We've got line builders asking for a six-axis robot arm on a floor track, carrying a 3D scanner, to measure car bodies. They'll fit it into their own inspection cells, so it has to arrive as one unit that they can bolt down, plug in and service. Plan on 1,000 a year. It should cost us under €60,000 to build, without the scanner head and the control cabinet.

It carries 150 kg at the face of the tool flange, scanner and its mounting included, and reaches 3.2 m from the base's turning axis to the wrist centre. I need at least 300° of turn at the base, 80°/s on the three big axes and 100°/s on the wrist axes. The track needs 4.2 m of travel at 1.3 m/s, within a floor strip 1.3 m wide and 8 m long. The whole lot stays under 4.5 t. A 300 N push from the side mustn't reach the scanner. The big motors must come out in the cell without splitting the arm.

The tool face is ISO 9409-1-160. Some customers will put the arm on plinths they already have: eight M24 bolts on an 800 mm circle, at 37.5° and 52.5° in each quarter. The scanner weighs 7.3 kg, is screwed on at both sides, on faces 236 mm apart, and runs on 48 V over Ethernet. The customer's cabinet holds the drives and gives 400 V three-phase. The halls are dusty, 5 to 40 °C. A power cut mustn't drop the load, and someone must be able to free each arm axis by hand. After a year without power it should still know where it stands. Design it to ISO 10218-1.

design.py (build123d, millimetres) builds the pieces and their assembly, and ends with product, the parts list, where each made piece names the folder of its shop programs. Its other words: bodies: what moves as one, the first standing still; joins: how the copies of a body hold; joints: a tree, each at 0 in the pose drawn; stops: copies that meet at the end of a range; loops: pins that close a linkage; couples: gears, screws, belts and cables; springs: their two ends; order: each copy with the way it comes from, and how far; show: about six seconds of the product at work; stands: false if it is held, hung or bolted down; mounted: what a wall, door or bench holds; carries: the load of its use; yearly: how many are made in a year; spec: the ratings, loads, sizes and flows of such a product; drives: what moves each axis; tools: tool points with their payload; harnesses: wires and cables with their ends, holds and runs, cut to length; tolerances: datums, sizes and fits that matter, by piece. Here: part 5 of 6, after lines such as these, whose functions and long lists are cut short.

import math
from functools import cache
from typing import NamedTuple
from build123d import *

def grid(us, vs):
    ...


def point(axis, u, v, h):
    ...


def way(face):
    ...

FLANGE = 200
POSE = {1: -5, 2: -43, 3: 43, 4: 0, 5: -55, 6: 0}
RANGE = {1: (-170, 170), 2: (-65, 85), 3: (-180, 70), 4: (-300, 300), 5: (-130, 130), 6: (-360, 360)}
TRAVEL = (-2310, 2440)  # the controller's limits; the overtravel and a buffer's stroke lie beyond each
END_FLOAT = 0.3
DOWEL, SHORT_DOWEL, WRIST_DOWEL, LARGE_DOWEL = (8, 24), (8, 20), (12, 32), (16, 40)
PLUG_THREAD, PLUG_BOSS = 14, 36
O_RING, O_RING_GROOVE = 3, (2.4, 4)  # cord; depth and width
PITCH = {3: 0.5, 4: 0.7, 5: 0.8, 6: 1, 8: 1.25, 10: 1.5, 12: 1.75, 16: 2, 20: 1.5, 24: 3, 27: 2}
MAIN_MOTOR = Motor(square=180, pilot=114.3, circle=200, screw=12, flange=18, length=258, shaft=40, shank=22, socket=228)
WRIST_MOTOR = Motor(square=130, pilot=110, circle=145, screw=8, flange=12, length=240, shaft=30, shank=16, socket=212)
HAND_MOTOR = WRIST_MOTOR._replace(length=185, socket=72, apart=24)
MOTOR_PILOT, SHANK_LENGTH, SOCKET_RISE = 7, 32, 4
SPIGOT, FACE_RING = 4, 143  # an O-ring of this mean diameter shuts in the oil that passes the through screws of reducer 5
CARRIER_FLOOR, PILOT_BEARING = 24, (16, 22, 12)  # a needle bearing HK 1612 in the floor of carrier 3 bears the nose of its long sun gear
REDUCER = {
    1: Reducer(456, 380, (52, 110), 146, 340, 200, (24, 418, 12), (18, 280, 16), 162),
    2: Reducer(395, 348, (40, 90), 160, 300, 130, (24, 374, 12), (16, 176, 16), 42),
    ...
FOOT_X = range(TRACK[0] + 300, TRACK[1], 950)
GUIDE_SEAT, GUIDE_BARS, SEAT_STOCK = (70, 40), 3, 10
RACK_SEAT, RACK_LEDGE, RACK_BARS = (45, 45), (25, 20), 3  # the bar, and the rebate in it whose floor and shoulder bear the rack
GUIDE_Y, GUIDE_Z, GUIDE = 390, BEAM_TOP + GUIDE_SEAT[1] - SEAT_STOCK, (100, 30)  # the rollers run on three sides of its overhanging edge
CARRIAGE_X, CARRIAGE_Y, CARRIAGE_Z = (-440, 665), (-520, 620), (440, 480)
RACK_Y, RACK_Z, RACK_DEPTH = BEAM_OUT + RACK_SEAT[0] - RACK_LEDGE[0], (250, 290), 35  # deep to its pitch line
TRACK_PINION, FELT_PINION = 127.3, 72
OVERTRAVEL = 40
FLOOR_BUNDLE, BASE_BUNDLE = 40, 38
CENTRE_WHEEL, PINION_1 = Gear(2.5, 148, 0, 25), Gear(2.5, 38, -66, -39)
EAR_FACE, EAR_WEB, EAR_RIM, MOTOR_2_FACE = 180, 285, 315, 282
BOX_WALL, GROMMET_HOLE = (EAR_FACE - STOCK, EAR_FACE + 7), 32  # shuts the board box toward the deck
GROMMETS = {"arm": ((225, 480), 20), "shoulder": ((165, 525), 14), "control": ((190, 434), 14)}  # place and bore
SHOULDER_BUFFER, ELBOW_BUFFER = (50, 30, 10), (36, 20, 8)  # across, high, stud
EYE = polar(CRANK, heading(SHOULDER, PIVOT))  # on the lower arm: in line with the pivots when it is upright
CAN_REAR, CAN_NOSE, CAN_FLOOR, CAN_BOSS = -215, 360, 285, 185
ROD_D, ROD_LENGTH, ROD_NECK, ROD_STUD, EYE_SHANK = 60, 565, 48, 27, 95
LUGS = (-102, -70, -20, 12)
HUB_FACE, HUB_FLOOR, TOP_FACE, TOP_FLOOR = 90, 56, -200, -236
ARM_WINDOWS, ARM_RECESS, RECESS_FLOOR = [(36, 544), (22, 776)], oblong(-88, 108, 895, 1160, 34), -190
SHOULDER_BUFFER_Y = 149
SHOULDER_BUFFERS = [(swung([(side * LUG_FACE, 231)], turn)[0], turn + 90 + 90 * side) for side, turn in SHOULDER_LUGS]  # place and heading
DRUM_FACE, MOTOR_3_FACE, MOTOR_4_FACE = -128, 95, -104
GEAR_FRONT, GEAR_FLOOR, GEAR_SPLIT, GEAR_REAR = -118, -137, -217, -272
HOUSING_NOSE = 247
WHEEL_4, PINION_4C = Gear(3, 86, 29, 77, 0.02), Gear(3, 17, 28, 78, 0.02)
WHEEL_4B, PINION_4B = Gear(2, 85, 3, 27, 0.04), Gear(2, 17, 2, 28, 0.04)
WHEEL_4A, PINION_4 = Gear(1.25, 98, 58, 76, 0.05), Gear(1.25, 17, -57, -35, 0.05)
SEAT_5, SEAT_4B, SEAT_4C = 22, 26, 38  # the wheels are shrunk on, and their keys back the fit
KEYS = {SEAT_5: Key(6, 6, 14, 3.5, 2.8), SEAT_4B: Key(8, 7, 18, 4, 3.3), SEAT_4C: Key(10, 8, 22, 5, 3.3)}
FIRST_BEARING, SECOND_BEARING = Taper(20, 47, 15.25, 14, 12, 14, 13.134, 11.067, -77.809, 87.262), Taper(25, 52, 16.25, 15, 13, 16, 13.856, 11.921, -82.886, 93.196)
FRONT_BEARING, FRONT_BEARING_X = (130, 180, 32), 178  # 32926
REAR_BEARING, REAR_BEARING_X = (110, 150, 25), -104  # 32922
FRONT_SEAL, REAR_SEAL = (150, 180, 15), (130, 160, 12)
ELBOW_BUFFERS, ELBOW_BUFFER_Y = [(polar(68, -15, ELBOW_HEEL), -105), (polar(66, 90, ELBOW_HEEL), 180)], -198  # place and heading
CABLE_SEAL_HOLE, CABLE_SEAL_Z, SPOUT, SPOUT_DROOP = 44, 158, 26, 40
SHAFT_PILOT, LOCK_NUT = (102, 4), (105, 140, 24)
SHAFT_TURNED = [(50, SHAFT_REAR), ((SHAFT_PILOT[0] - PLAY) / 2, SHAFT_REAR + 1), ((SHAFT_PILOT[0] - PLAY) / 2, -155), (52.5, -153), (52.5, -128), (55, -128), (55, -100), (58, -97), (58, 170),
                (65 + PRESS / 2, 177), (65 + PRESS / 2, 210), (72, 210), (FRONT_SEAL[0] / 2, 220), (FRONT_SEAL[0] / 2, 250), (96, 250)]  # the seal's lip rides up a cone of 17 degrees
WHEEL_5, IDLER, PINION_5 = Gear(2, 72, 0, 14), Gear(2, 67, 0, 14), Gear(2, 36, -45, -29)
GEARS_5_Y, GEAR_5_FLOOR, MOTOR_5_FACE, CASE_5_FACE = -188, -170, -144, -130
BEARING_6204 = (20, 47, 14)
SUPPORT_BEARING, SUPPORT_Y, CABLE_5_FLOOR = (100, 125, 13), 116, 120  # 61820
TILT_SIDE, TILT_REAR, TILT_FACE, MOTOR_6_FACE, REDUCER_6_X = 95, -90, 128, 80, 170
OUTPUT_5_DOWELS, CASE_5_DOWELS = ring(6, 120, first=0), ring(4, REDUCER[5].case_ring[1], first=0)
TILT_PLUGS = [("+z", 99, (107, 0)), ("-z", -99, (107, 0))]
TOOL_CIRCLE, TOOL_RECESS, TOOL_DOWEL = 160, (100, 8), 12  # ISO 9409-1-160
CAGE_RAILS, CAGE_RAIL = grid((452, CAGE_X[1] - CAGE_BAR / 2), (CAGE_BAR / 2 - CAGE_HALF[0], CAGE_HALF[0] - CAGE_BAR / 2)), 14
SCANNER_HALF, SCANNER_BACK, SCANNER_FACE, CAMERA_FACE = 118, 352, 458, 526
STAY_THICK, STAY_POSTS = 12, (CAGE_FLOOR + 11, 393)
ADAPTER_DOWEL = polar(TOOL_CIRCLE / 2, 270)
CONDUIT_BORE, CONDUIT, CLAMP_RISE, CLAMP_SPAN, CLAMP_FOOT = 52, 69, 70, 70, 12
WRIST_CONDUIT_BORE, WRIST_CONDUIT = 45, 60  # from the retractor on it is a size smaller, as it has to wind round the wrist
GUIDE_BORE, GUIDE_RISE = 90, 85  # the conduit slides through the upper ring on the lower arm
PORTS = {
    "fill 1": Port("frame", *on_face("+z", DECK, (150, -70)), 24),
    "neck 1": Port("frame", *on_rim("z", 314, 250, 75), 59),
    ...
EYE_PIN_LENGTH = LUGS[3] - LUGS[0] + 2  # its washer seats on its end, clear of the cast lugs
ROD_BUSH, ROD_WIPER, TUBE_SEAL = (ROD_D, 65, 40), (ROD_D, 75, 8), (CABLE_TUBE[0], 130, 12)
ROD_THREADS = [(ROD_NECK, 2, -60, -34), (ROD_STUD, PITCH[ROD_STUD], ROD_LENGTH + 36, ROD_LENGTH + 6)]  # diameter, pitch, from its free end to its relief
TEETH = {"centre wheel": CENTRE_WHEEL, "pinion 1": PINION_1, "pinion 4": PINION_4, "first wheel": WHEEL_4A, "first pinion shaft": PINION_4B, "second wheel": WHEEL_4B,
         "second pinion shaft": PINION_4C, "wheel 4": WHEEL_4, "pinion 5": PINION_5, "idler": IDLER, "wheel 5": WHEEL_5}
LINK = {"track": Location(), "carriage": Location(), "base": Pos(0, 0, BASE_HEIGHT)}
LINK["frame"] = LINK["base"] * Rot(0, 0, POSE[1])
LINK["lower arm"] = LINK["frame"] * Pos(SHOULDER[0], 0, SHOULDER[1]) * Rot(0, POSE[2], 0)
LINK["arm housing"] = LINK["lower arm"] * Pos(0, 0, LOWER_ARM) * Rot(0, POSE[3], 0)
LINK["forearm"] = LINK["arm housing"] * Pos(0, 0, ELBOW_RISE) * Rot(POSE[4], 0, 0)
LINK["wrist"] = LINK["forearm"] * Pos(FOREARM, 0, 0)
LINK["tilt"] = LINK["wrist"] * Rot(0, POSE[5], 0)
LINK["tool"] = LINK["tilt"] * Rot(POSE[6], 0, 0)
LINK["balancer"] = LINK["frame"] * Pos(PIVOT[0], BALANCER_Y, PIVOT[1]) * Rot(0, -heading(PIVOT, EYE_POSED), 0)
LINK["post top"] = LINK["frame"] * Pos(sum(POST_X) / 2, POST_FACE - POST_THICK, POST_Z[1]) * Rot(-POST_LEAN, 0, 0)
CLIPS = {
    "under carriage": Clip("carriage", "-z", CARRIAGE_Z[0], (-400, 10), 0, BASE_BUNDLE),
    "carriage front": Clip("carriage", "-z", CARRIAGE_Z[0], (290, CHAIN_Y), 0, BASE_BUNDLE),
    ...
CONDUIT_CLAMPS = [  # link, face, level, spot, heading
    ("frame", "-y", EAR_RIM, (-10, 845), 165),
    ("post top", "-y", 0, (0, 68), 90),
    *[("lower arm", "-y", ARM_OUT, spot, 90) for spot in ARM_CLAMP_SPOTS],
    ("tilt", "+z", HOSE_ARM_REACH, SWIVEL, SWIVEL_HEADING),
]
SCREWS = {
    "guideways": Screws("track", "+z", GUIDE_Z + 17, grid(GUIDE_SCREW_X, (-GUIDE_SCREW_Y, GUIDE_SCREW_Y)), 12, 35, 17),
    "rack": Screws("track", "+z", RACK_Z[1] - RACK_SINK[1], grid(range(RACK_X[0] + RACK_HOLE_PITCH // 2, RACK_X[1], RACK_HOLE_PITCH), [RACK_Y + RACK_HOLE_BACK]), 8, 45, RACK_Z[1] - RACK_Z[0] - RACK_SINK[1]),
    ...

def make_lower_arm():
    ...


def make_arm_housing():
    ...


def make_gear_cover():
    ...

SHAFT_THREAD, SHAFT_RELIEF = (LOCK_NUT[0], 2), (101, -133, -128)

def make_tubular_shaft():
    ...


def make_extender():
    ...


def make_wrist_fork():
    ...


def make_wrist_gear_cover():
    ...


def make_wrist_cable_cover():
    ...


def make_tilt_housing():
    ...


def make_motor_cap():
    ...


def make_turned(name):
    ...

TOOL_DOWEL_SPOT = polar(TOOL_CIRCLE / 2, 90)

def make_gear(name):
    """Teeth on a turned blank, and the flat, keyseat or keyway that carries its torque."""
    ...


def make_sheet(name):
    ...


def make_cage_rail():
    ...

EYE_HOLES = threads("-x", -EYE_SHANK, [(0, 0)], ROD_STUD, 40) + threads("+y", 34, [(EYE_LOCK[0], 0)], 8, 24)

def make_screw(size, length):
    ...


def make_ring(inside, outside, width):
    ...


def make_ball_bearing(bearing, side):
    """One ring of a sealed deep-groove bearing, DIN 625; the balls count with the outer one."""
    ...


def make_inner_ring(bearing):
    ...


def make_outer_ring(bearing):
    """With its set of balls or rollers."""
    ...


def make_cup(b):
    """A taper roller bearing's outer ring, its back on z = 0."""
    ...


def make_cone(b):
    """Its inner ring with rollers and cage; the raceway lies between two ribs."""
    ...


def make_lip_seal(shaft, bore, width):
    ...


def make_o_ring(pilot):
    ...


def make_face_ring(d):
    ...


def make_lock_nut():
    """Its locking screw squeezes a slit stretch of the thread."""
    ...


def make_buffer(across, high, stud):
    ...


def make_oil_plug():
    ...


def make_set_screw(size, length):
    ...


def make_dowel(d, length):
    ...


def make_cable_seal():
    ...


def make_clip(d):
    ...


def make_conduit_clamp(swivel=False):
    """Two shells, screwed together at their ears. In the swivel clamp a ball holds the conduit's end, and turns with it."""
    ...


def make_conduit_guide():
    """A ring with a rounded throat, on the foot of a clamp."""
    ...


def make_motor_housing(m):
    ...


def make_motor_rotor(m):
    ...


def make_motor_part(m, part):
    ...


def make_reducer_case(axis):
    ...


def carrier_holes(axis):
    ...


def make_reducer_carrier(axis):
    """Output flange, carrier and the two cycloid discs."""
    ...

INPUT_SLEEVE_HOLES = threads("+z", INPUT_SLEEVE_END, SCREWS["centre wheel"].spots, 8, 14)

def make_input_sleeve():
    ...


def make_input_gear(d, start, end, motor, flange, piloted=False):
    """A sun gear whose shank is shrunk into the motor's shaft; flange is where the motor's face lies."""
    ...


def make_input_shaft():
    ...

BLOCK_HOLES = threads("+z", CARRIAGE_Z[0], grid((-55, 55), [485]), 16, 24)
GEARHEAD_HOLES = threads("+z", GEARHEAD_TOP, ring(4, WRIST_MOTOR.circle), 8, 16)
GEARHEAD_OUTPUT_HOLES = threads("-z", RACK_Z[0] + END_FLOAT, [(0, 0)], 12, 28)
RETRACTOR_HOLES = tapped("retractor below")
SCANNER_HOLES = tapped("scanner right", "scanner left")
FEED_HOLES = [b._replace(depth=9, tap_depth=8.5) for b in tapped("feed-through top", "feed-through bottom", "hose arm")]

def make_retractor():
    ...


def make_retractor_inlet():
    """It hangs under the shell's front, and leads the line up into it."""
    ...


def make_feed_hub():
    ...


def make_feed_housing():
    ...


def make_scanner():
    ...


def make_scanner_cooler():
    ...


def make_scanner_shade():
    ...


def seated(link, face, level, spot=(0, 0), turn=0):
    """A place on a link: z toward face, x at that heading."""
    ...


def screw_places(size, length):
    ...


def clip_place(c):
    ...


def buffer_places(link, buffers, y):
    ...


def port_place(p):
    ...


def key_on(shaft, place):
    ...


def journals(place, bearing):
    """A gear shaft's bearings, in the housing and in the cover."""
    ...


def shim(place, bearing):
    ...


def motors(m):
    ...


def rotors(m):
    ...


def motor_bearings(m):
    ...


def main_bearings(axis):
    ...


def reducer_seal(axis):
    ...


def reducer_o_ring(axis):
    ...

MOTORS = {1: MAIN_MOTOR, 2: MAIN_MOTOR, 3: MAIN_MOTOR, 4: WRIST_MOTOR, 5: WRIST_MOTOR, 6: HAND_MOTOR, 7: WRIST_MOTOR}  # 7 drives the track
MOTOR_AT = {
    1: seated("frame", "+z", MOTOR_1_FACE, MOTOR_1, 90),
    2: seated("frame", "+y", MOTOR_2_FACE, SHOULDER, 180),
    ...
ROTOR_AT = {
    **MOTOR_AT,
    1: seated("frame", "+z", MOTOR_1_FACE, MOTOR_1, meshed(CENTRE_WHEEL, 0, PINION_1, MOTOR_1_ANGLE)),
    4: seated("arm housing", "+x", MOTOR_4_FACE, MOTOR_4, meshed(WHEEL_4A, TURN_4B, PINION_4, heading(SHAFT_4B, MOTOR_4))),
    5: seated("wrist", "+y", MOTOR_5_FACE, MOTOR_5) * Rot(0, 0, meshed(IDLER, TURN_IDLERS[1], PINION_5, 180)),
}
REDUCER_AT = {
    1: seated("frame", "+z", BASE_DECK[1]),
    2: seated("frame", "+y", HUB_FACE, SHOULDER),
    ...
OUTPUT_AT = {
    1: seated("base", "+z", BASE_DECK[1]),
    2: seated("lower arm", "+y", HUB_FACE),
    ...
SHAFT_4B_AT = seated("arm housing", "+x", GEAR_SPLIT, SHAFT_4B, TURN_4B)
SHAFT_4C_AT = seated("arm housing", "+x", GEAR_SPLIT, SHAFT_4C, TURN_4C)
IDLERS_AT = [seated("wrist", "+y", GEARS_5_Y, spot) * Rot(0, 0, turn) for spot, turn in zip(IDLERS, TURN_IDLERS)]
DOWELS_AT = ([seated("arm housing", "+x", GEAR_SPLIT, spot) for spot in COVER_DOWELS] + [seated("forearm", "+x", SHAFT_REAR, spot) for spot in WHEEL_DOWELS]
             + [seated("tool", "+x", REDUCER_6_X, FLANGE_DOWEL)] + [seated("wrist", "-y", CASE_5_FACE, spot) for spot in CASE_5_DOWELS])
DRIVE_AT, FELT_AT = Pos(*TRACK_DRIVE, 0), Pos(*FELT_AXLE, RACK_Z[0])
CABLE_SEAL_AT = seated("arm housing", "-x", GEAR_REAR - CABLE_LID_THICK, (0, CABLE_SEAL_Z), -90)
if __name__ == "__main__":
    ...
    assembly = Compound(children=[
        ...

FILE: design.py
        seated("lower arm", "+y", LUGS[0], EYE) * make_turned("eye pin"),  # Eye pin-1
        seated("lower arm", "+y", LUGS[0] + EYE_PIN_LENGTH, EYE) * make_ring(13, 50, 5),  # Eye washer-1
        LINK["lower arm"] * make_lower_arm(),  # Lower arm-1
        LINK["lower arm"] * make_sheet("elbow bracket"),  # Elbow bracket-1
        *[place * make_buffer(*SHOULDER_BUFFER) for place in buffer_places("lower arm", SHOULDER_BUFFERS, SHOULDER_BUFFER_Y)],  # Shoulder damper
        *[place * make_buffer(*ELBOW_BUFFER) for place in buffer_places("arm housing", ELBOW_BUFFERS, ELBOW_BUFFER_Y)],  # Damper
        LINK["arm housing"] * make_arm_housing(),  # Arm housing-1
        LINK["arm housing"] * make_gear_cover(),  # Gear cover-1
        LINK["arm housing"] * make_sheet("cable lid"),  # Cable lid-1
        CABLE_SEAL_AT * make_cable_seal(),  # Cable seal-1
        ROTOR_AT[4] * make_gear("pinion 4"),  # Pinion 4-1
        SHAFT_4B_AT * make_gear("first pinion shaft"),  # First pinion shaft-1
        SHAFT_4B_AT * make_gear("first wheel"),  # First wheel-1
        SHAFT_4C_AT * make_gear("second pinion shaft"),  # Second pinion shaft-1
        SHAFT_4C_AT * make_gear("second wheel"),  # Second wheel-1
        key_on("first pinion shaft", SHAFT_4B_AT),  # Key-1
        key_on("second pinion shaft", SHAFT_4C_AT),  # Large key-1
        *[place * make_cone(FIRST_BEARING) for place in journals(SHAFT_4B_AT, FIRST_BEARING)],  # First bearing inner ring
        *[place * make_cup(FIRST_BEARING) for place in journals(SHAFT_4B_AT, FIRST_BEARING)],  # First bearing outer ring
        *[place * make_cone(SECOND_BEARING) for place in journals(SHAFT_4C_AT, SECOND_BEARING)],  # Second bearing inner ring
        *[place * make_cup(SECOND_BEARING) for place in journals(SHAFT_4C_AT, SECOND_BEARING)],  # Second bearing outer ring
        shim(SHAFT_4B_AT, FIRST_BEARING),  # First shim-1
        shim(SHAFT_4C_AT, SECOND_BEARING),  # Second shim-1
        seated("forearm", "+x", GEAR_SPLIT) * make_gear("wheel 4"),  # Wheel 4-1
        *[place * Pos(0, 0, -DOWEL[1] / 2) * make_dowel(*DOWEL) for place in DOWELS_AT],  # Dowel
        seated("forearm", "+x", FRONT_BEARING_X) * make_inner_ring(FRONT_BEARING),  # Front bearing inner ring-1
        seated("forearm", "+x", FRONT_BEARING_X) * make_outer_ring(FRONT_BEARING),  # Front bearing outer ring-1
        seated("forearm", "-x", REAR_BEARING_X) * make_inner_ring(REAR_BEARING),  # Rear bearing inner ring-1
        seated("forearm", "-x", REAR_BEARING_X) * make_outer_ring(REAR_BEARING),  # Rear bearing outer ring-1
        seated("forearm", "-x", REAR_BEARING_X - REAR_BEARING[2]) * make_lock_nut(),  # Lock nut-1
        seated("forearm", "+x", HOUSING_NOSE - FRONT_SEAL[2] - 2) * make_lip_seal(*FRONT_SEAL),  # Front seal-1
        seated("forearm", "-x", GEAR_SPLIT) * make_lip_seal(*REAR_SEAL),  # Rear seal-1
        LINK["forearm"] * make_tubular_shaft(),  # Tubular shaft-1
        LINK["forearm"] * make_sheet("window cover"),  # Window cover-1
        LINK["forearm"] * make_extender(),  # Extender-1
        LINK["wrist"] * make_wrist_fork(),  # Wrist fork-1
        LINK["wrist"] * make_sheet("wrist bracket"),  # Wrist bracket-1
        LINK["wrist"] * make_wrist_gear_cover(),  # Wrist gear cover-1
        LINK["wrist"] * make_wrist_cable_cover(),  # Wrist cable cover-1
        ROTOR_AT[5] * make_gear("pinion 5"),  # Pinion 5-1
        *[place * make_gear("idler") for place in IDLERS_AT],  # Idler
        *[place * make_turned("idler stud") for place in IDLERS_AT],  # Idler stud
        *[place * make_ball_bearing(BEARING_6204, "inner") for place in IDLERS_AT],  # Bearing 6204 inner ring
        *[place * make_ball_bearing(BEARING_6204, "outer") for place in IDLERS_AT],  # Bearing 6204 outer ring
        seated("wrist", "+y", GEARS_5_Y) * make_gear("wheel 5"),  # Wheel 5-1
        seated("wrist", "+y", SUPPORT_Y) * make_inner_ring(SUPPORT_BEARING),  # Support bearing inner ring-1

        seated("wrist", "+y", SUPPORT_Y) * make_outer_ring(SUPPORT_BEARING),  # Support bearing outer ring-1
        LINK["tilt"] * make_tilt_housing(),  # Tilt housing-1
        *[seated("tilt", "-y", WRIST_DOWEL[1] / 2 - TILT_SIDE, spot) * make_dowel(*WRIST_DOWEL) for spot in OUTPUT_5_DOWELS],  # Wrist dowel
        seated("tilt", "+y", TILT_SIDE) * make_turned("trunnion"),  # Trunnion-1
        OUTPUT_AT[5] * Pos(0, 0, O_RING_GROOVE[0] - O_RING / 2) * make_face_ring(FACE_RING),  # Reducer 5 face O-ring-1
        *[seated("tilt", *plug) * make_set_screw(10, 10) for plug in TILT_PLUGS],  # Small oil plug
        LINK["tilt"] * make_motor_cap(),  # Motor cap-1
        seated("tool", "+x", REDUCER_6_X) * make_turned("tool flange"),  # Tool flange-1
        seated("tool", "+x", FLANGE - 12, TOOL_DOWEL_SPOT) * make_dowel(TOOL_DOWEL, 45),  # Tool dowel-1
        seated("tool", "+x", FLANGE + 1, ADAPTER_DOWEL) * make_dowel(TOOL_DOWEL, 32),  # Adapter dowel-1
        LINK["tool"] * make_feed_hub(),  # Feed-through hub-1
        LINK["tilt"] * make_feed_housing(),  # Feed-through housing-1
        *[LINK["tilt"] * Rot(turn, 0, 0) * make_sheet("ring stay") for turn in (0, 180)],  # Ring stay
        LINK["tilt"] * make_sheet("hose arm"),  # Hose arm-1
        LINK["tool"] * make_sheet("cage plate"),  # Cage plate-1
        *[LINK["tool"] * Rot(turn, 0, 0) * make_sheet("cage side") for turn in (0, 180)],  # Cage side
        *[LINK["tool"] * Pos(*spot, 0) * make_cage_rail() for spot in CAGE_RAILS],  # Cage rail
        LINK["tool"] * make_scanner(),  # Scanner-1
        LINK["tool"] * make_scanner_cooler(),  # Scanner cooler-1
        LINK["tool"] * make_scanner_shade(),  # Scanner shade-1
        *[LINK["tool"] * Pos(0, y, 0) * make_sheet("scanner stay") for y in (0, 2 * SCANNER_HALF + STAY_THICK)],  # Scanner stay
        LINK["arm housing"] * make_sheet("retractor carrier"),  # Retractor carrier-1
        LINK["arm housing"] * make_retractor(),  # Retractor-1
        LINK["arm housing"] * make_retractor_inlet(),  # Retractor inlet-1
        *[seated(*clamp) * make_conduit_clamp() for clamp in CONDUIT_CLAMPS[:-2]],  # Conduit clamp
        seated(*CONDUIT_CLAMPS[-2]) * make_conduit_guide(),  # Conduit guide-1
        seated(*CONDUIT_CLAMPS[-1]) * make_conduit_clamp(swivel=True),  # Swivel clamp-1
        *[port_place(p) * make_oil_plug() for p in PORTS.values()],  # Oil plug
        REDUCER_AT[1] * make_input_sleeve(),  # Reducer 1 input-1
        REDUCER_AT[2] * Rot(0, 0, 180) * make_input_gear(40, 25, REDUCER[2].length, MAIN_MOTOR, MOTOR_2_FACE - HUB_FACE),  # Reducer 2 input-1
        REDUCER_AT[3] * make_input_gear(40, 25, REDUCER[3].length, MAIN_MOTOR, MOTOR_3_FACE - TOP_FACE, piloted=True),  # Reducer 3 input-1
        REDUCER_AT[3] * Pos(0, 0, CARRIER_FLOOR - PILOT_BEARING[2]) * make_ring(*PILOT_BEARING),  # Reducer 3 pilot bearing-1
        REDUCER_AT[5] * make_input_shaft(),  # Reducer 5 input-1
        REDUCER_AT[6] * make_input_gear(26, 25, REDUCER[6].length, HAND_MOTOR, REDUCER_6_X - MOTOR_6_FACE),  # Reducer 6 input-1
        REDUCER_AT[1] * make_reducer_case(1),  # Reducer 1 case-1
        OUTPUT_AT[1] * make_reducer_carrier(1),  # Reducer 1 carrier-1
        *main_bearings(1),  # Reducer 1 bearing
        reducer_seal(1),  # Reducer 1 seal-1
        reducer_o_ring(1),  # Reducer 1 O-ring-1
        REDUCER_AT[2] * make_reducer_case(2),  # Reducer 2 case-1
        OUTPUT_AT[2] * make_reducer_carrier(2),  # Reducer 2 carrier-1
        *main_bearings(2),  # Reducer 2 bearing
        reducer_seal(2),  # Reducer 2 seal-1
        reducer_o_ring(2),  # Reducer 2 O-ring-1
        REDUCER_AT[3] * make_reducer_case(3),  # Reducer 3 case-1
        OUTPUT_AT[3] * make_reducer_carrier(3),  # Reducer 3 carrier-1
        *main_bearings(3),  # Reducer 3 bearing
        reducer_seal(3),  # Reducer 3 seal-1
        reducer_o_ring(3),  # Reducer 3 O-ring-1
        REDUCER_AT[5] * make_reducer_case(5),  # Reducer 5 case-1
        OUTPUT_AT[5] * make_reducer_carrier(5),  # Reducer 5 carrier-1
        *main_bearings(5),  # Reducer 5 bearing
        reducer_seal(5),  # Reducer 5 seal-1
        reducer_o_ring(5),  # Reducer 5 O-ring-1
        REDUCER_AT[6] * make_reducer_case(6),  # Reducer 6 case-1
        OUTPUT_AT[6] * make_reducer_carrier(6),  # Reducer 6 carrier-1
        *main_bearings(6),  # Reducer 6 bearing
        reducer_seal(6),  # Reducer 6 seal-1
        reducer_o_ring(6),  # Reducer 6 O-ring-1
        *[place * make_motor_housing(MAIN_MOTOR) for place in motors(MAIN_MOTOR)],  # Main motor housing
        *[place * make_motor_rotor(MAIN_MOTOR) for place in rotors(MAIN_MOTOR)],  # Main motor rotor
        *[place * make_motor_part(MAIN_MOTOR, "stator") for place in motors(MAIN_MOTOR)],  # Main motor stator
        *[place * make_motor_part(MAIN_MOTOR, "brake") for place in motors(MAIN_MOTOR)],  # Main motor brake
        *[place * make_motor_part(MAIN_MOTOR, "resolver") for place in motors(MAIN_MOTOR)],  # Main motor resolver
        *motor_bearings(MAIN_MOTOR),  # Main motor bearing
        *[place * Pos(0, 0, -MOTOR_PILOT / 2) * make_o_ring(MAIN_MOTOR.pilot) for place in motors(MAIN_MOTOR)],  # Main motor O-ring
        *[place * make_motor_housing(WRIST_MOTOR) for place in motors(WRIST_MOTOR)],  # Wrist motor housing
        *[place * make_motor_rotor(WRIST_MOTOR) for place in rotors(WRIST_MOTOR)],  # Wrist motor rotor
        *[place * make_motor_part(WRIST_MOTOR, "stator") for place in motors(WRIST_MOTOR)],  # Wrist motor stator
        *[place * make_motor_part(WRIST_MOTOR, "brake") for place in motors(WRIST_MOTOR)],  # Wrist motor brake
        *[place * make_motor_part(WRIST_MOTOR, "resolver") for place in motors(WRIST_MOTOR)],  # Wrist motor resolver
        *motor_bearings(WRIST_MOTOR),  # Wrist motor bearing
        *[place * Pos(0, 0, -MOTOR_PILOT / 2) * make_o_ring(WRIST_MOTOR.pilot) for place in motors(WRIST_MOTOR)],  # Wrist motor O-ring
        *[place * make_motor_housing(HAND_MOTOR) for place in motors(HAND_MOTOR)],  # Hand motor housing
        *[place * make_motor_rotor(HAND_MOTOR) for place in rotors(HAND_MOTOR)],  # Hand motor rotor
        *[place * make_motor_part(HAND_MOTOR, "stator") for place in motors(HAND_MOTOR)],  # Hand motor stator
        *[place * make_motor_part(HAND_MOTOR, "brake") for place in motors(HAND_MOTOR)],  # Hand motor brake
        *[place * make_motor_part(HAND_MOTOR, "resolver") for place in motors(HAND_MOTOR)],  # Hand motor resolver
        *motor_bearings(HAND_MOTOR),  # Hand motor bearing
        *[place * Pos(0, 0, -MOTOR_PILOT / 2) * make_o_ring(HAND_MOTOR.pilot) for place in motors(HAND_MOTOR)],  # Hand motor O-ring
        *[clip_place(c) * make_clip(6) for c in CLIPS.values() if c.d == 6],  # Clip 6
        *[clip_place(c) * make_clip(8) for c in CLIPS.values() if c.d == 8],  # Clip 8
        *[clip_place(c) * make_clip(14) for c in CLIPS.values() if c.d == 14],  # Clip 14
        *[clip_place(c) * make_clip(19) for c in CLIPS.values() if c.d == 19],  # Clip 19
        *[clip_place(c) * make_clip(29) for c in CLIPS.values() if c.d == 29],  # Clip 29
        *[clip_place(c) * make_clip(c.d) for c in CLIPS.values() if c.d == BASE_BUNDLE],  # Clip 38
        *[clip_place(c) * make_clip(c.d) for c in CLIPS.values() if c.d == FLOOR_BUNDLE],  # Clip 40
        *[place * make_screw(3, 8) for place in screw_places(3, 8)],  # Screw M3x8
        *[place * make_screw(4, 8) for place in screw_places(4, 8)],  # Screw M4x8
        *[place * make_screw(5, 10) for place in screw_places(5, 10)],  # Screw M5x10
        *[place * make_screw(5, 16) for place in screw_places(5, 16)],  # Screw M5x16
        *[place * make_screw(6, 10) for place in screw_places(6, 10)],  # Screw M6x10
        *[place * make_screw(6, 12) for place in screw_places(6, 12)],  # Screw M6x12
        *[place * make_screw(6, 16) for place in screw_places(6, 16)],  # Screw M6x16
        *[place * make_screw(6, 20) for place in screw_places(6, 20)],  # Screw M6x20
        *[place * make_screw(6, 35) for place in screw_places(6, 35)],  # Screw M6x35
        *[place * make_screw(6, 40) for place in screw_places(6, 40)],  # Screw M6x40
        *[place * make_screw(6, 50) for place in screw_places(6, 50)],  # Screw M6x50
        *[place * make_screw(8, 12) for place in screw_places(8, 12)],  # Screw M8x12
        *[place * make_screw(8, 16) for place in screw_places(8, 16)],  # Screw M8x16
        *[place * make_screw(8, 20) for place in screw_places(8, 20)],  # Screw M8x20
        *[place * make_screw(8, 25) for place in screw_places(8, 25)],  # Screw M8x25
        *[place * make_screw(8, 30) for place in screw_places(8, 30)],  # Screw M8x30
        *[place * make_screw(8, 35) for place in screw_places(8, 35)],  # Screw M8x35
        *[place * make_screw(8, 40) for place in screw_places(8, 40)],  # Screw M8x40
        *[place * make_screw(8, 45) for place in screw_places(8, 45)],  # Screw M8x45
        *[place * make_screw(10, 20) for place in screw_places(10, 20)],  # Screw M10x20
        *[place * make_screw(10, 25) for place in screw_places(10, 25)],  # Screw M10x25
        *[place * make_screw(10, 30) for place in screw_places(10, 30)],  # Screw M10x30
        *[place * make_screw(10, 45) for place in screw_places(10, 45)],  # Screw M10x45
        *[place * make_screw(10, 55) for place in screw_places(10, 55)],  # Screw M10x55
        *[place * make_screw(10, 80) for place in screw_places(10, 80)],  # Screw M10x80
        *[place * make_screw(12, 20) for place in screw_places(12, 20)],  # Screw M12x20
        *[place * make_screw(12, 30) for place in screw_places(12, 30)],  # Screw M12x30
        *[place * make_screw(12, 35) for place in screw_places(12, 35)],  # Screw M12x35
        *[place * make_screw(12, 50) for place in screw_places(12, 50)],  # Screw M12x50
        *[place * make_screw(12, 60) for place in screw_places(12, 60)],  # Screw M12x60
        *[place * make_screw(12, 70) for place in screw_places(12, 70)],  # Screw M12x70
        *[place * make_screw(16, 50) for place in screw_places(16, 50)],  # Screw M16x50
        *[place * make_screw(16, 60) for place in screw_places(16, 60)],  # Screw M16x60
    ])


# ================================================================ the product
def at(link, *p):
    return [round(v, 3) for v in (LINK[link] * Pos(*p)).position]


def toward(link, *d):
    return [round(v, 6) for v in ((LINK[link] * Pos(way(d[0]) if len(d) == 1 else d)).position - LINK[link].position).normalized()]


def one(*names):
    return [f"{name}-1" for name in names]


def many(name, count, first=1):
    return [f"{name}-{k}" for k in range(first, first + count)]


def screw_copies(*groups):
    out = []
    for group in groups:
        s, earlier = SCREWS[group], list(SCREWS.values())[:list(SCREWS).index(group)]
        out += many(f"Screw M{s.size}x{s.length}", len(s.spots), 1 + sum(len(e.spots) for e in earlier if (e.size, e.length) == (s.size, s.length)))
    return out


def clip_copy(name):
    return f"Clip {CLIPS[name].d}-{[n for n in CLIPS if CLIPS[n].d == CLIPS[name].d].index(name) + 1}"


GROMMET_COPIES = ["Grommet 20-1", *many("Grommet 14", 2)]
CLAMP_COPIES = many("Conduit clamp", len(CONDUIT_CLAMPS) - 2) + one("Conduit guide", "Swivel clamp")
MOTOR_NAME = {MAIN_MOTOR: "Main motor", WRIST_MOTOR: "Wrist motor", HAND_MOTOR: "Hand motor"}


def motor_copy(axis, part):
    return f"{MOTOR_NAME[MOTORS[axis]]} {part}-{[a for a in MOTORS if MOTORS[a] is MOTORS[axis]].index(axis) + 1}"


def motor_fixed(axis):
    name, _, number = motor_copy(axis, "bearing").rpartition("-")
    return [motor_copy(axis, part) for part in ("housing", "stator", "brake", "resolver", "O-ring")] + many(name, 2, 2 * int(number) - 1)


def motor_unit(axis):
    return motor_fixed(axis) + [motor_copy(axis, "rotor")]


def reducer_fixed(axis):
    return one(f"Reducer {axis} case", f"Reducer {axis} seal", f"Reducer {axis} O-ring") + many(f"Reducer {axis} bearing", 2)


def reducer_unit(axis):
    """As it is fitted: a sun gear comes loose with its reducer, and goes in with the motor."""
    return reducer_fixed(axis) + [copy for copy in one(f"Reducer {axis} carrier", f"Reducer {axis} input") if copy != ON_ROTOR[axis]]


def plugs(*names):
    return [f"Oil plug-{list(PORTS).index(name) + 1}" for name in names]


def rings(name, number=1):
    return [f"{name} inner ring-{number}", f"{name} outer ring-{number}"]


def fastenings(*links):
    """The screws, clips, conduit clamps and oil plugs that ride on these links."""
    return (screw_copies(*[name for name, s in SCREWS.items() if s.link in links and name not in ("centre wheel", "track pinion")]) + [clip_copy(name) for name, c in CLIPS.items() if c.link in links]
            + [copy for copy, clamp in zip(CLAMP_COPIES, CONDUIT_CLAMPS) if clamp[0] in links] + plugs(*[name for name, p in PORTS.items() if p.link in links]))


# ---------------------------------------------------------------- pieces
def made(material, finish, *names):
    return {name: {"folder": name.lower().replace(" ", "_"), "material": material, "finish": finish} for name in names}


def bought(what, material, finish, grams, bores=(), **more):
    tapped_holes = [{"male": False, "d": b.tap, "pitch": PITCH[b.tap], "from": list(b.at), "to": list(b.at + b.along * b.tap_depth)} for b in bores]
    return {"bought": what, "material": material, "finish": finish, "grams": round(grams), **({"threads": tapped_holes} if bores else {}), **more}


def axial_thread(male, d, pitch, start, end, axis="z"):
    return {"male": male, "d": d, "pitch": pitch, "from": list(point(axis, 0, 0, start)), "to": list(point(axis, 0, 0, end))}


WHITE, BLACK, GREY = "#dcdedb paint", "#17181a paint", "#b4b6b3 paint"
MOTOR_DATA = {  # as sold, grams, rated and peak N m, rated amps; at their axes' top speeds none induces more than 360 V
    MAIN_MOTOR: ("AC servo motor 400 V 5 kW, 24 N m at 2000 rpm, up to 4000 rpm, 90 V a 1000 rpm, flange 180, with resolver, thermistor and 24 V brake 42 N m", 24000, 24, 75, 16),
    WRIST_MOTOR: ("AC servo motor 400 V 2 kW, 9.5 N m at 2000 rpm, up to 5000 rpm, 76 V a 1000 rpm, flange 130, with resolver, thermistor and 24 V brake 12 N m", 10000, 9.5, 30, 7.5),
    HAND_MOTOR: ("AC servo motor 400 V 1.2 kW, 5.7 N m at 2000 rpm, up to 5000 rpm, 76 V a 1000 rpm, flange 130, with resolver, thermistor and 24 V brake 9 N m", 7000, 5.7, 16, 4.5),
}
REDUCER_DATA = {1: (56, 4900, 85000), 2: (265, 7000, 95000), 3: (250, 4900, 55000), 5: (101, 1600, 14000), 6: (140, 780, 9000)}  # ratio, rated N m, grams
GEARHEAD_RATIO = 20
GEARHEAD = f"planetary gearbox 130, {GEARHEAD_RATIO} to 1, 600 N m"
ENERGY_CHAIN = "energy chain 260 x 70, radius 205, 27 links, with end brackets"
RETRACTOR = "spring retractor for dress packs, 900 mm stroke, with its own Cat6 between two M12 couplers, at the inlet and at the clamped leg"
FEED_THROUGH = "flat rotary feed-through for ISO 9409-1-160, Gigabit Ethernet with power, M12 sockets"
SCANNER = "optical 3D scanner, power over Ethernet 48 V 45 W"
HYDRAULIC_BUFFER = "hydraulic buffer, 100 stroke, 3500 J, with stud M20 x 1.5"
RACK_SET, GUIDE_SET = "helical rack and pinion set, module 4, 30 teeth, 5250 long in butted lengths, with felt greasing pinion", "flat linear guideway 100 x 30 with two roller blocks, 60 kN"
PIECES = {
    **made("ductile iron", WHITE, "Base", "Frame", "Lower arm", "Arm housing", "Tubular shaft", "Extender", "Balancer housing"),
    **made("aluminium A356", WHITE, "Wrist fork", "Tilt housing"),  # a light wrist keeps reducer 3 within its rating
    **made("aluminium A356", WHITE, "Gear cover", "Wrist gear cover", "Wrist cable cover", "Motor cap", "Board lid"),
    **made("case-hardening steel 16MnCr5", "ground steel", *[name.capitalize() for name in TEETH]),
    **made("alloy steel 42CrMo4", "blackened steel", "Pivot pin", "Eye pin", "Tool flange"),
    **made("alloy steel 42CrMo4", "zinc steel", "Stop pin"),
    **made("alloy steel 42CrMo4", "chrome", "Piston rod"),
    **made("steel C45", "blackened steel", "Piston", "Rod eye", "Eye spacer", "Idler stud", "Trunnion"),
    **made("ductile iron", "blackened steel", "Spring seat"),
    **made("steel C45", "blackened steel", "Mesh ring", "Base sleeve"),
    **made("steel C45", "zinc steel", "Guide sleeve"),
    **made("spring steel", "blackened steel", "Outer spring", "Middle spring", "Inner spring"),
    **made("structural steel S355", GREY, "Track foot", "Track beam", "Rack beam", "Track tie", "End stop", "Guideway seat", "Rack seat"),
    **made("structural steel S355", "#6b1c26 paint", "Carriage"),
    **made("structural steel S355", BLACK, "Robot pad", "Striker"),
    **made("mild steel S235", BLACK, "Hose post", "Hose plate", "Hose arm", "Retractor carrier", "Chain bracket", "Window cover"),
    **made("mild steel S235", WHITE, "Box lid", "Balancer lid", "Cable lid"),
    **made("mild steel S235", "zinc steel", "Connector box", "Harness bracket", "Elbow bracket", "Wrist bracket", "Cable tube"),
    **made("mild steel S235", GREY, "Chain tray"),
    **made("silicone", "black rubber", "Button seal"),
    **made("aluminium 6061-T6", "aluminium", "Cage plate", "Cage side", "Cage rail", "Scanner stay"),
    **made("steel DC01", WHITE, "Balancer cap"),
    **made("FR4", "green plastic", "Measuring board", "Brake board"),
    **made("mild steel S235", BLACK, "Ring stay"),
    **{f"Screw M{s.size}x{s.length}": {"bought": f"ISO4762 M{s.size}x{s.length}", "finish": "blackened steel"} for s in SCREWS.values()},
    **{f"Clip {c.d}": bought(f"P-clip {c.d} mm, rubber-lined steel, M6", "steel", "zinc steel", c.d) for c in CLIPS.values()},
    **{f"Bearing 6204 {side} ring": {"bought": "BEARING 6204"} for side in ("inner", "outer")},
    **{f"{name} bearing {side} ring": bought(what, "bearing steel 100Cr6", "ground steel", grams * share) for side, share in (("inner", 0.3), ("outer", 0.7)) for name, what, grams in (
        ("Front", "taper roller bearing 32926, 130 x 180 x 32", 2400), ("Rear", "taper roller bearing 32922, 110 x 150 x 25", 1250),
        ("Support", "sealed ball bearing 61820, 100 x 125 x 13", 310), ("Eye", "sealed spherical roller bearing BS2-2208, 40 x 80 x 28", 570))},
    **{f"{name} bearing {side} ring": bought(what, "bearing steel 100Cr6", "ground steel", grams * share) for side, share in (("inner", 2 / 3), ("outer", 1 / 3)) for name, what, grams in (
        ("First", "taper roller bearing 30204, 20 x 47 x 15.25", 123), ("Second", "taper roller bearing 30205, 25 x 52 x 16.25", 150))},
    **{f"{MOTOR_NAME[m]} {part}": bought(what, material, finish, grams * share) for m, (what, grams, *_) in MOTOR_DATA.items() for part, material, finish, share in (
        ("housing", "aluminium", WHITE, 0.22), ("stator", "copper and electrical steel", "copper", 0.4), ("rotor", "steel", "ground steel", 0.2), ("brake", "steel", "blackened steel", 0.13),
        ("resolver", "steel", "brass", 0.015), ("bearing", "bearing steel 100Cr6", "ground steel", 0.017), ("O-ring", "rubber FKM", "black rubber", 0.0003))},
    **{f"Reducer {axis} {part}": bought(f"two-stage cycloidal reducer {torque} N m, {ratio} to 1", material, finish, grams * share, bores)
       for axis, (ratio, torque, grams) in REDUCER_DATA.items() for part, material, finish, share, bores in (
        ("case", "steel", WHITE, 0.27, ()), ("carrier", "steel", "ground steel", 0.67, carrier_holes(axis)), ("input", "steel", "ground steel", 0.1 if axis == 1 else 0.016, INPUT_SLEEVE_HOLES * (axis == 1)),
        ("bearing", "bearing steel 100Cr6", "chrome", 0.017, ()), ("seal", "rubber FKM", "black rubber", 0.002, ()), ("O-ring", "rubber FKM", "black rubber", 0.0003, ()))},
    "Base bolt": {"bought": "ISO4017 M24x100", "finish": "blackened steel"},
    "Base washer": {"bought": "ISO7089 M24"},
    "Tool dowel": {"bought": "ISO2338 12x45"},
    "Adapter dowel": {"bought": "ISO2338 12x32"},
    "Wrist dowel": {"bought": "ISO2338 12x32"},
    "Large dowel": {"bought": "ISO2338 16x40"},
    "Dowel": {"bought": "ISO2338 8x24"},
    "Small oil plug": {"bought": "ISO4026 M10x10", "finish": "blackened steel"},
    **{f"Grommet {bore}": bought(f"split grommet for a hole of {GROMMET_HOLE}, bore {bore}", "rubber NBR", "black rubber", 15) for _, bore in GROMMETS.values()},
    "Eye set screw": {"bought": "ISO4026 M8x10", "finish": "blackened steel"},
    "Eye circlip": bought("internal circlip DIN 472 80 x 2.5", "spring steel", "blackened steel", 22, flexible=True),
    "Cable seal": bought(f"split angled grommet for a hole of {CABLE_SEAL_HOLE} and six cables, IP65", "rubber NBR", "black rubber", 35),
    **{name: bought("parallel key DIN 6885 A {} x {} x {}".format(*KEYS[seat]), "steel C45", "steel", grams) for name, seat, grams in (("Key", SEAT_4B, 7), ("Large key", SEAT_4C, 12))},
    **{f"{name} shim": bought(f"shim ring DIN 988 {d - 10} x {d} x {END_FLOAT}", "steel", "steel", 2) for name, (_, d, *_) in (("First", FIRST_BEARING), ("Second", SECOND_BEARING))},
    **{name: bought("heavy washer 13 x 50 x 5", "steel", "zinc steel", 70) for name in ("Eye washer", "Pinion washer")},
    "Lock nut": bought("lock nut KMFE 21, M105 x 2, with locking screw", "steel", "blackened steel", 1050, threads=[axial_thread(False, *SHAFT_THREAD, 0, LOCK_NUT[2])]),
    "Piston nut": bought("thin all-metal self-locking hexagon nut M48 x 2", "steel", "blackened steel", 560, threads=[axial_thread(False, ROD_NECK, 2, 0, 24)]),
    "Oil plug": bought("screw plug DIN 908 M20 x 1.5 with sealing ring", "steel", "blackened steel", 35, threads=[axial_thread(True, 20, 1.5, 0, -PLUG_THREAD)]),
    **{f"Drain {name}": bought(f"push-in {name} M{size} for a hose of 10", "brass", "nickel", 3 * size, threads=[axial_thread(True, size, PITCH[size], 0, -10)]) for name, size in (("nipple", 10), ("elbow", 20))},
    "Damper": bought("rubber buffer 36 x 20 with stud M8", "rubber NR", "black rubber", 45, threads=[axial_thread(True, 8, 1.25, 0, -12)]),
    "Shoulder damper": bought("hard rubber buffer 50 x 30 with stud M10", "rubber NBR", "black rubber", 120, threads=[axial_thread(True, 10, 1.5, 0, -15)]),
    "Track buffer": bought(HYDRAULIC_BUFFER, "steel", "blackened steel", 3000, threads=[axial_thread(True, 20, 1.5, 0, -30)]),
    "Buffer plunger": bought(HYDRAULIC_BUFFER, "steel", "chrome", 400),
    "Pivot bush": bought("wrapped composite bush 45 x 50 x 25", "steel, bronze and PTFE", "bronze", 70),
    "Rod bush": bought("wrapped composite bush 60 x 65 x 40", "steel, bronze and PTFE", "bronze", 150),
    **{name: bought(f"lip seal {shaft} x {bore} x {width}", "rubber FKM", "black rubber", bore * width / 20)
       for name, (shaft, bore, width) in (("Tube seal", TUBE_SEAL), ("Front seal", FRONT_SEAL), ("Rear seal", REAR_SEAL), ("Rod wiper", ROD_WIPER))},
    "Guideway": bought(GUIDE_SET, "hardened steel", "ground steel", 147000),
    "Roller block": bought(GUIDE_SET, "steel", BLACK, 16000, BLOCK_HOLES),
    "Rack": bought(RACK_SET, "steel C45", "blackened steel", 57750),
    "Track pinion": bought(RACK_SET, "case-hardening steel 16MnCr5", "ground steel", 3500),
    "Felt pinion": bought(RACK_SET, "felt", "#c9c2a8 plastic", 60),
    "Felt pinion axle": bought(RACK_SET, "steel", "zinc steel", 330, threads=[axial_thread(True, 10, 1.5, CARRIAGE_Z[0], CARRIAGE_Z[0] + 15)]),
    "Gearhead case": bought(GEARHEAD, "steel", BLACK, 10000, GEARHEAD_HOLES),
    "Gearhead output": bought(GEARHEAD, "steel", "ground steel", 6000, GEARHEAD_OUTPUT_HOLES),
    "Gearhead sun": bought(GEARHEAD, "steel", "ground steel", 350),
    "Energy chain": bought(ENERGY_CHAIN, "PA6-GF30", "black plastic", 5550),
    "Chain lower run": bought(ENERGY_CHAIN, "PA6-GF30", "black plastic", 4450),
    "Grease pump": bought("battery-driven grease pump with 400 cm3 cartridge and 70 bar relief valve", "PA6", "#d8d2bb plastic", 1400),
    "Grease distributor": bought("progressive grease distributor on a stand", "aluminium", "aluminium", 1300),
    "Power socket": bought("bulkhead coupler M40, 630 V, keyed", "brass", "nickel", 260),
    "Signal socket": bought("bulkhead coupler M23, keyed", "brass", "nickel", 90),
    "Battery": bought("lithium battery pack 3.6 V 17 Ah, primary, fused, with lead", "ABS", "black plastic", 120),
    "Conduit clamp": bought(f"conduit clamp {CONDUIT} with foot", "PA6-GF30", "black plastic", 260),
    "Conduit guide": bought(f"sliding guide {GUIDE_BORE} for conduit, with foot", "PA6-GF30", "black plastic", 220),
    "Swivel clamp": bought(f"ball-joint conduit clamp {WRIST_CONDUIT} with foot", "aluminium", "aluminium", 520),
    "Retractor": bought(RETRACTOR, "PA6-GF30", "#7c939f plastic", 8400, RETRACTOR_HOLES),
    "Retractor inlet": bought(RETRACTOR, "PA6-GF30", "black plastic", 600),
    "Feed-through hub": bought(FEED_THROUGH, "aluminium", BLACK, 1600),
    "Feed-through housing": bought(FEED_THROUGH, "aluminium", BLACK, 500, FEED_HOLES),
    "Scanner": bought(SCANNER, "aluminium", "#1d2024 paint", 6400, SCANNER_HOLES),
    "Scanner cooler": bought(SCANNER, "aluminium", "aluminium", 700),
    "Scanner shade": bought(SCANNER, "aluminium", "aluminium", 200),
}
PIECES["Reducer 1 drain O-ring"] = {**PIECES["Reducer 1 O-ring"], "grams": 1}
PIECES["Reducer 3 pilot bearing"] = {**PIECES["Reducer 3 bearing"], "grams": 12}
PIECES["Reducer 5 face O-ring"] = PIECES["Reducer 5 O-ring"]
PIECES["Piston rod"]["threads"] = [axial_thread(True, *t) for t in ROD_THREADS]
PIECES["Tubular shaft"]["threads"] = [axial_thread(True, *SHAFT_THREAD, SHAFT_TURNED[2][1], SHAFT_RELIEF[1], "x")]
PIECES["Rod eye"]["threads"] = [axial_thread(False, ROD_STUD, PITCH[ROD_STUD], -EYE_SHANK, EYE_HOLES[0].tap_depth - EYE_SHANK, "x")]

# ---------------------------------------------------------------- what moves as one
BODIES = {
    "track": many("Track foot", len(FOOT_X)),
    "base": (one("Carriage", "Chain bracket", "Energy chain", "Grease pump", "Grease distributor", "Gearhead case", "Base", "Stop pin", "Connector box", "Box lid", "Tube seal", "Reducer 1 carrier")
             + one("Reducer 1 drain O-ring", "Drain nipple", "Drain elbow", "Striker", "Mesh ring", "Felt pinion axle") + many("Large dowel", 6) + many("Base sleeve", 2)
             + many("Roller block", 4) + many("Robot pad", 2) + many("Base washer", 8) + many("Base bolt", 8) + many("Power socket", 2) + many("Signal socket", 2)
             + motor_fixed(7) + fastenings("carriage", "base")),
    "frame": (one("Frame", "Cable tube", "Board lid", "Measuring board", "Brake board", "Button seal", "Battery", "Harness bracket", "Hose post", "Hose plate") + many("Pivot pin", 2)
              + GROMMET_COPIES + reducer_fixed(1) + reducer_fixed(2) + motor_fixed(1) + motor_fixed(2) + fastenings("frame", "post top")),
    "balancer": (one("Balancer housing", "Balancer lid", "Balancer cap", "Guide sleeve", "Rod wiper", "Spring seat", "Outer spring", "Middle spring", "Inner spring") + many("Pivot bush", 2)
                 + many("Rod bush", 2) + fastenings("balancer")),
    "balancer rod": one("Piston rod", "Piston", "Piston nut", "Rod eye", "Eye bearing outer ring", "Eye circlip", "Eye set screw"),
    "lower arm": (one("Lower arm", "Elbow bracket", "Eye pin", "Eye washer", "Eye bearing inner ring", "Reducer 2 carrier", "Reducer 3 carrier", "Reducer 3 pilot bearing") + many("Eye spacer", 2)
                  + many("Shoulder damper", 2) + fastenings("lower arm")),
    "arm housing": (one("Arm housing", "Gear cover", "Cable lid", "Cable seal", "Front bearing outer ring", "Rear bearing outer ring", "Front seal", "Rear seal", "Retractor carrier", "Retractor", "Retractor inlet")
                    + many("First bearing outer ring", 2) + many("Second bearing outer ring", 2) + one("First shim", "Second shim") + many("Damper", 2) + many("Dowel", 2)
                    + reducer_fixed(3) + motor_fixed(3) + motor_fixed(4) + fastenings("arm housing")),
    "forearm": (one("Tubular shaft", "Wheel 4", "Lock nut", "Front bearing inner ring", "Rear bearing inner ring", "Window cover", "Extender", "Wrist fork", "Wrist bracket", "Wrist gear cover",
                    "Wrist cable cover", "Support bearing outer ring") + many("Dowel", 4, 3) + many("Dowel", 4, 8) + many("Idler stud", 2) + many("Bearing 6204 inner ring", 2)
                + reducer_fixed(5) + motor_fixed(5) + fastenings("forearm", "wrist")),
    "tilt": (one("Tilt housing", "Trunnion", "Motor cap", "Support bearing inner ring", "Reducer 5 carrier", "Reducer 5 face O-ring") + many("Small oil plug", 2) + many("Wrist dowel", 6)
             + one("Feed-through housing", "Hose arm") + many("Ring stay", 2) + reducer_fixed(6) + motor_fixed(6) + fastenings("tilt")),
    "tool": (one("Tool flange", "Tool dowel", "Feed-through hub", "Cage plate", "Scanner", "Scanner cooler", "Scanner shade", "Reducer 6 carrier") + many("Cage side", 2) + many("Cage rail", 4)
             + ["Dowel-7", "Adapter dowel-1"] + many("Scanner stay", 2) + fastenings("tool")),
    "track pinion": one("Gearhead output", "Track pinion", "Pinion washer") + screw_copies("track pinion"),
    "felt pinion": one("Felt pinion"),
    "centre wheel": one("Centre wheel", "Reducer 1 input") + screw_copies("centre wheel"),
    "first shaft": one("First pinion shaft", "First wheel", "Key") + many("First bearing inner ring", 2),
    "second shaft": one("Second pinion shaft", "Second wheel", "Large key") + many("Second bearing inner ring", 2),
    "wheel 5": one("Wheel 5", "Reducer 5 input"),
    **{f"idler {k}": [f"Idler-{k}", f"Bearing 6204 outer ring-{k}"] for k in (1, 2)},
}
ON_ROTOR = {1: "Pinion 1-1", 2: "Reducer 2 input-1", 3: "Reducer 3 input-1", 4: "Pinion 4-1", 5: "Pinion 5-1", 6: "Reducer 6 input-1", 7: "Gearhead sun-1"}
BODIES.update({f"rotor {axis}": [motor_copy(axis, "rotor"), copy] for axis, copy in ON_ROTOR.items()})

PRESSED = [
    ("Stop pin-1", "Base-1"), ("Cable tube-1", "Frame-1"), ("Tube seal-1", "Reducer 1 carrier-1"), ("Track pinion-1", "Gearhead output-1"), ("Tool dowel-1", "Tool flange-1"),
    ("Rod wiper-1", "Guide sleeve-1"), ("Eye bearing outer ring-1", "Rod eye-1"), ("Front seal-1", "Arm housing-1"), ("Rear seal-1", "Gear cover-1"),
    ("Front bearing outer ring-1", "Arm housing-1"), ("Rear bearing outer ring-1", "Arm housing-1"), ("Front bearing inner ring-1", "Tubular shaft-1"),
    ("Support bearing outer ring-1", "Wrist fork-1"), ("First wheel-1", "First pinion shaft-1"), ("Second wheel-1", "Second pinion shaft-1"), ("Wheel 5-1", "Reducer 5 input-1"),
    *grid(many("Dowel", 2), ["Arm housing-1"]), *grid(many("Dowel", 4, 3), ["Tubular shaft-1"]), ("Dowel-7", "Tool flange-1"), ("Adapter dowel-1", "Feed-through hub-1"),
    *grid(many("Large dowel", 6), ["Carriage-1"]),
    *grid(many("Wrist dowel", 6), ["Reducer 5 carrier-1"]), *grid(many("Dowel", 4, 8), ["Wrist fork-1"]),
    # Pinions and sun gears are shrunk into the motors' hollow shafts, which spares the bearings. The fit alone holds 370 N m on a shank of 22 and 280 on 16,
    # against peaks of 75 and 30, and a flat backs it
    *[(copy, motor_copy(axis, "rotor")) for axis, copy in ON_ROTOR.items()],
    *[(f"{name} bearing outer ring-{k}", housing) for name in ("First", "Second") for k, housing in enumerate(one("Arm housing", "Gear cover"), 1)],
    *[pair for k in (1, 2) for pair in ((f"Pivot bush-{k}", "Balancer housing-1"), (f"Rod bush-{k}", "Guide sleeve-1"), (f"First bearing inner ring-{k}", "First pinion shaft-1"),
                                        (f"Second bearing inner ring-{k}", "Second pinion shaft-1"), (f"Bearing 6204 outer ring-{k}", f"Idler-{k}"))],
]
WELDED = (grid(many("Track foot", len(FOOT_X)) + many("Track tie", len(FOOT_X)) + many("End stop", 2), one("Track beam", "Rack beam"))  # MIG fillets
          + grid(many("Guideway seat", GUIDE_BARS) + many("Rack seat", RACK_BARS), ["Rack beam-1"]) + grid(many("Guideway seat", GUIDE_BARS, GUIDE_BARS + 1), ["Track beam-1"]))


# ---------------------------------------------------------------- joints, gearing, drives
def hinge(name, on, moves, link, spot, face, **more):
    return {"name": name, "type": "hinge", "on": on, "moves": moves, "at": at(link, *spot), "axis": toward(link, face), **more}


def main_axis(number, on, moves, face):
    return hinge(f"axis {number}", on, moves, moves, (0, 0, 0), face, range=[end - POSE[number] for end in RANGE[number]])


def spindle(name, on, place):
    return {"name": name, "type": "hinge", "on": on, "moves": name, "at": list(place.position), "axis": list(Plane(place).z_dir)}


def spur(follows, drive, small, large, *between):
    return {"follows": follows, "drive": drive, "ratio": -large.teeth / small.teeth, "between": list(between)}


def unit(follows, drive, ratio, *between):
    return {"follows": follows, "drive": drive, "ratio": ratio, "between": one(*between), "unit": True}


TRACK_RANGE = [TRAVEL[0] - OVERTRAVEL, TRAVEL[1] + OVERTRAVEL]  # from buffer to buffer; the controller keeps to the travel

JOINTS = [
    {"name": "track", "type": "slide", "on": "track", "moves": "base", "at": [0, 0, GUIDE_Z], "axis": [1, 0, 0], "range": TRACK_RANGE},
    main_axis(1, "base", "frame", "+z"), main_axis(2, "frame", "lower arm", "+y"), main_axis(3, "lower arm", "arm housing", "+y"),
    main_axis(4, "arm housing", "forearm", "+x"), main_axis(5, "forearm", "tilt", "+y"), main_axis(6, "tilt", "tool", "+x"),
    hinge("balancer pivot", "frame", "balancer", "balancer", (0, 0, 0), "+y"),
    {"name": "balancer stroke", "type": "slide", "on": "balancer", "moves": "balancer rod", "at": at("balancer", CAN_NOSE, 0, 0), "axis": toward("balancer", "+x"), "range": [-64, 130]},
    spindle("track pinion", "base", DRIVE_AT * Pos(0, 0, RACK_Z[1])), spindle("felt pinion", "base", FELT_AT), spindle("centre wheel", "frame", REDUCER_AT[1]),
    spindle("first shaft", "arm housing", SHAFT_4B_AT), spindle("second shaft", "arm housing", SHAFT_4C_AT),
    spindle("wheel 5", "forearm", seated("wrist", "+y", GEARS_5_Y)), *[spindle(f"idler {k}", "forearm", place) for k, place in enumerate(IDLERS_AT, 1)],
    *[spindle(f"rotor {axis}", on, MOTOR_AT[axis]) for axis, on in zip(MOTORS, ("frame", "frame", "arm housing", "arm housing", "forearm", "tilt", "base"))],
]
COUPLES = [
    unit("track pinion", "track", -360 / (math.pi * TRACK_PINION), "Track pinion", "Rack"), unit("rotor 7", "track pinion", GEARHEAD_RATIO, "Gearhead sun", "Gearhead output"),
    unit("felt pinion", "track pinion", -TRACK_PINION / FELT_PINION, "Felt pinion", "Track pinion"),
    *[unit(follows, f"axis {axis}", REDUCER_DATA[axis][0] * sense, f"Reducer {axis} input", f"Reducer {axis} carrier")
      for axis, follows, sense in ((1, "centre wheel", -1), (2, "rotor 2", 1), (3, "rotor 3", -1), (5, "wheel 5", 1), (6, "rotor 6", -1))],
    spur("rotor 1", "centre wheel", PINION_1, CENTRE_WHEEL, "Pinion 1-1", "Centre wheel-1"),
    spur("second shaft", "axis 4", PINION_4C, WHEEL_4, "Second pinion shaft-1", "Wheel 4-1"),
    spur("first shaft", "second shaft", PINION_4B, WHEEL_4B, "First pinion shaft-1", "Second wheel-1"),
    spur("rotor 4", "first shaft", PINION_4, WHEEL_4A, "Pinion 4-1", "First wheel-1"),
    spur("idler 1", "wheel 5", IDLER, WHEEL_5, "Idler-1", "Wheel 5-1"), spur("idler 2", "idler 1", IDLER, IDLER, "Idler-2", "Idler-1"),
    spur("rotor 5", "idler 2", PINION_5, IDLER, "Pinion 5-1", "Idler-2"),
]
EFFICIENCY = 0.85
SPEED = {1: 100, 2: 90, 3: 90, 4: 170, 5: 120, 6: 190, 7: 1500}


def drive(axis):
    """What the motor gives at its joint through all of its gearing, and no more than its reducer bears."""
    joint, gain = f"rotor {axis}", EFFICIENCY
    while couple := next((c for c in COUPLES if c["follows"] == joint), None):
        joint, gain = couple["drive"], gain * abs(couple["ratio"])
    if joint == "track":
        gain *= math.radians(1000)
    borne = REDUCER_DATA[axis][1] if axis in REDUCER_DATA else math.inf
    rated, peak = [round(min(torque * gain, times * borne)) for torque, times in zip(MOTOR_DATA[MOTORS[axis]][2:4], (1, 2.5))]
    return {"joint": joint, "by": [motor_copy(axis, "stator"), motor_copy(axis, "rotor")], "rated": rated, "peak": peak, "speed": SPEED[axis], "brake": True}


# ---------------------------------------------------------------- order of assembly
def put(copies, link="track", face="+z", travel=100):
    return {"put": [copies] if isinstance(copies, str) else copies, "from": toward(link, face), "travel": travel}


def screw_in(*groups):
    return [put(screw_copies(group), SCREWS[group].link, SCREWS[group].face, SCREWS[group].length + 5) for group in groups]


def led(copy, link, *moves):
    """Straight moves in a link's frame, from the piece's place outward."""
    return {"put": [copy], "path": [[round(v, 3) for v in (LINK[link] * Pos(move)).position - LINK[link].position] for move in moves]}


def from_the_side(copies, link, face, spots, lift):
    return [led(copy, link, way(face) * lift, point(face, *spot, 0) * 3) for copy, spot in zip(copies, spots)]


def flange_screws(group):
    s = SCREWS[group]
    return from_the_side(screw_copies(group), s.link, s.face, s.spots, s.length + 5)


def clip_through(name, window):
    c = CLIPS[name]
    return led(clip_copy(name), c.link, (0, 10, 0), (window[0] - c.spot[0] + 9 * c.side, 0, window[1] - c.spot[1]), (0, 500, 0))


def plug_in(*names):
    return [{"put": plugs(name), "from": list(Plane(port_place(PORTS[name])).z_dir), "travel": 16} for name in names]


def dampers(name, *where):
    return [{"put": [f"{name}-{k}"], "from": list(Plane(place).z_dir), "travel": 20} for k, place in enumerate(buffer_places(*where), 1)]


def fix(copies, group, travel=60):
    """Puts a piece on from the side of its screws, then the screws."""
    return [put(copies, SCREWS[group].link, SCREWS[group].face, travel), *screw_in(group)]


def clip_on(*names):
    return [put(clip_copy(name), CLIPS[name].link, CLIPS[name].face, 15) for name in names]


def aside(name, first, *steps):
    return {"group": name, "steps": [{"put": [first] if isinstance(first, str) else first}, *steps]}


def geared_motor(axis, link, face):
    return aside(f"motor {axis}", motor_unit(axis), put(ON_ROTOR[axis], link, face, 40))


def gear_shaft(name, key, place):
    return aside(f"{name} shaft", f"{name.capitalize()} pinion shaft-1", {"put": [key], "from": list(Plane(place).x_dir), "travel": 30},
                 put(f"{name.capitalize()} wheel-1", "arm housing", "+x" if name == "first" else "-x", 50),
                 put(f"{name.capitalize()} bearing inner ring-1", "arm housing", "+x", 20))


WINDOW_CLIPS = dict(zip(("lower arm", "upper window"), ARM_WINDOWS))
SLID_CLIPS = {"housing top": 1, "chain head": 80}  # these come from the left, lifted so far
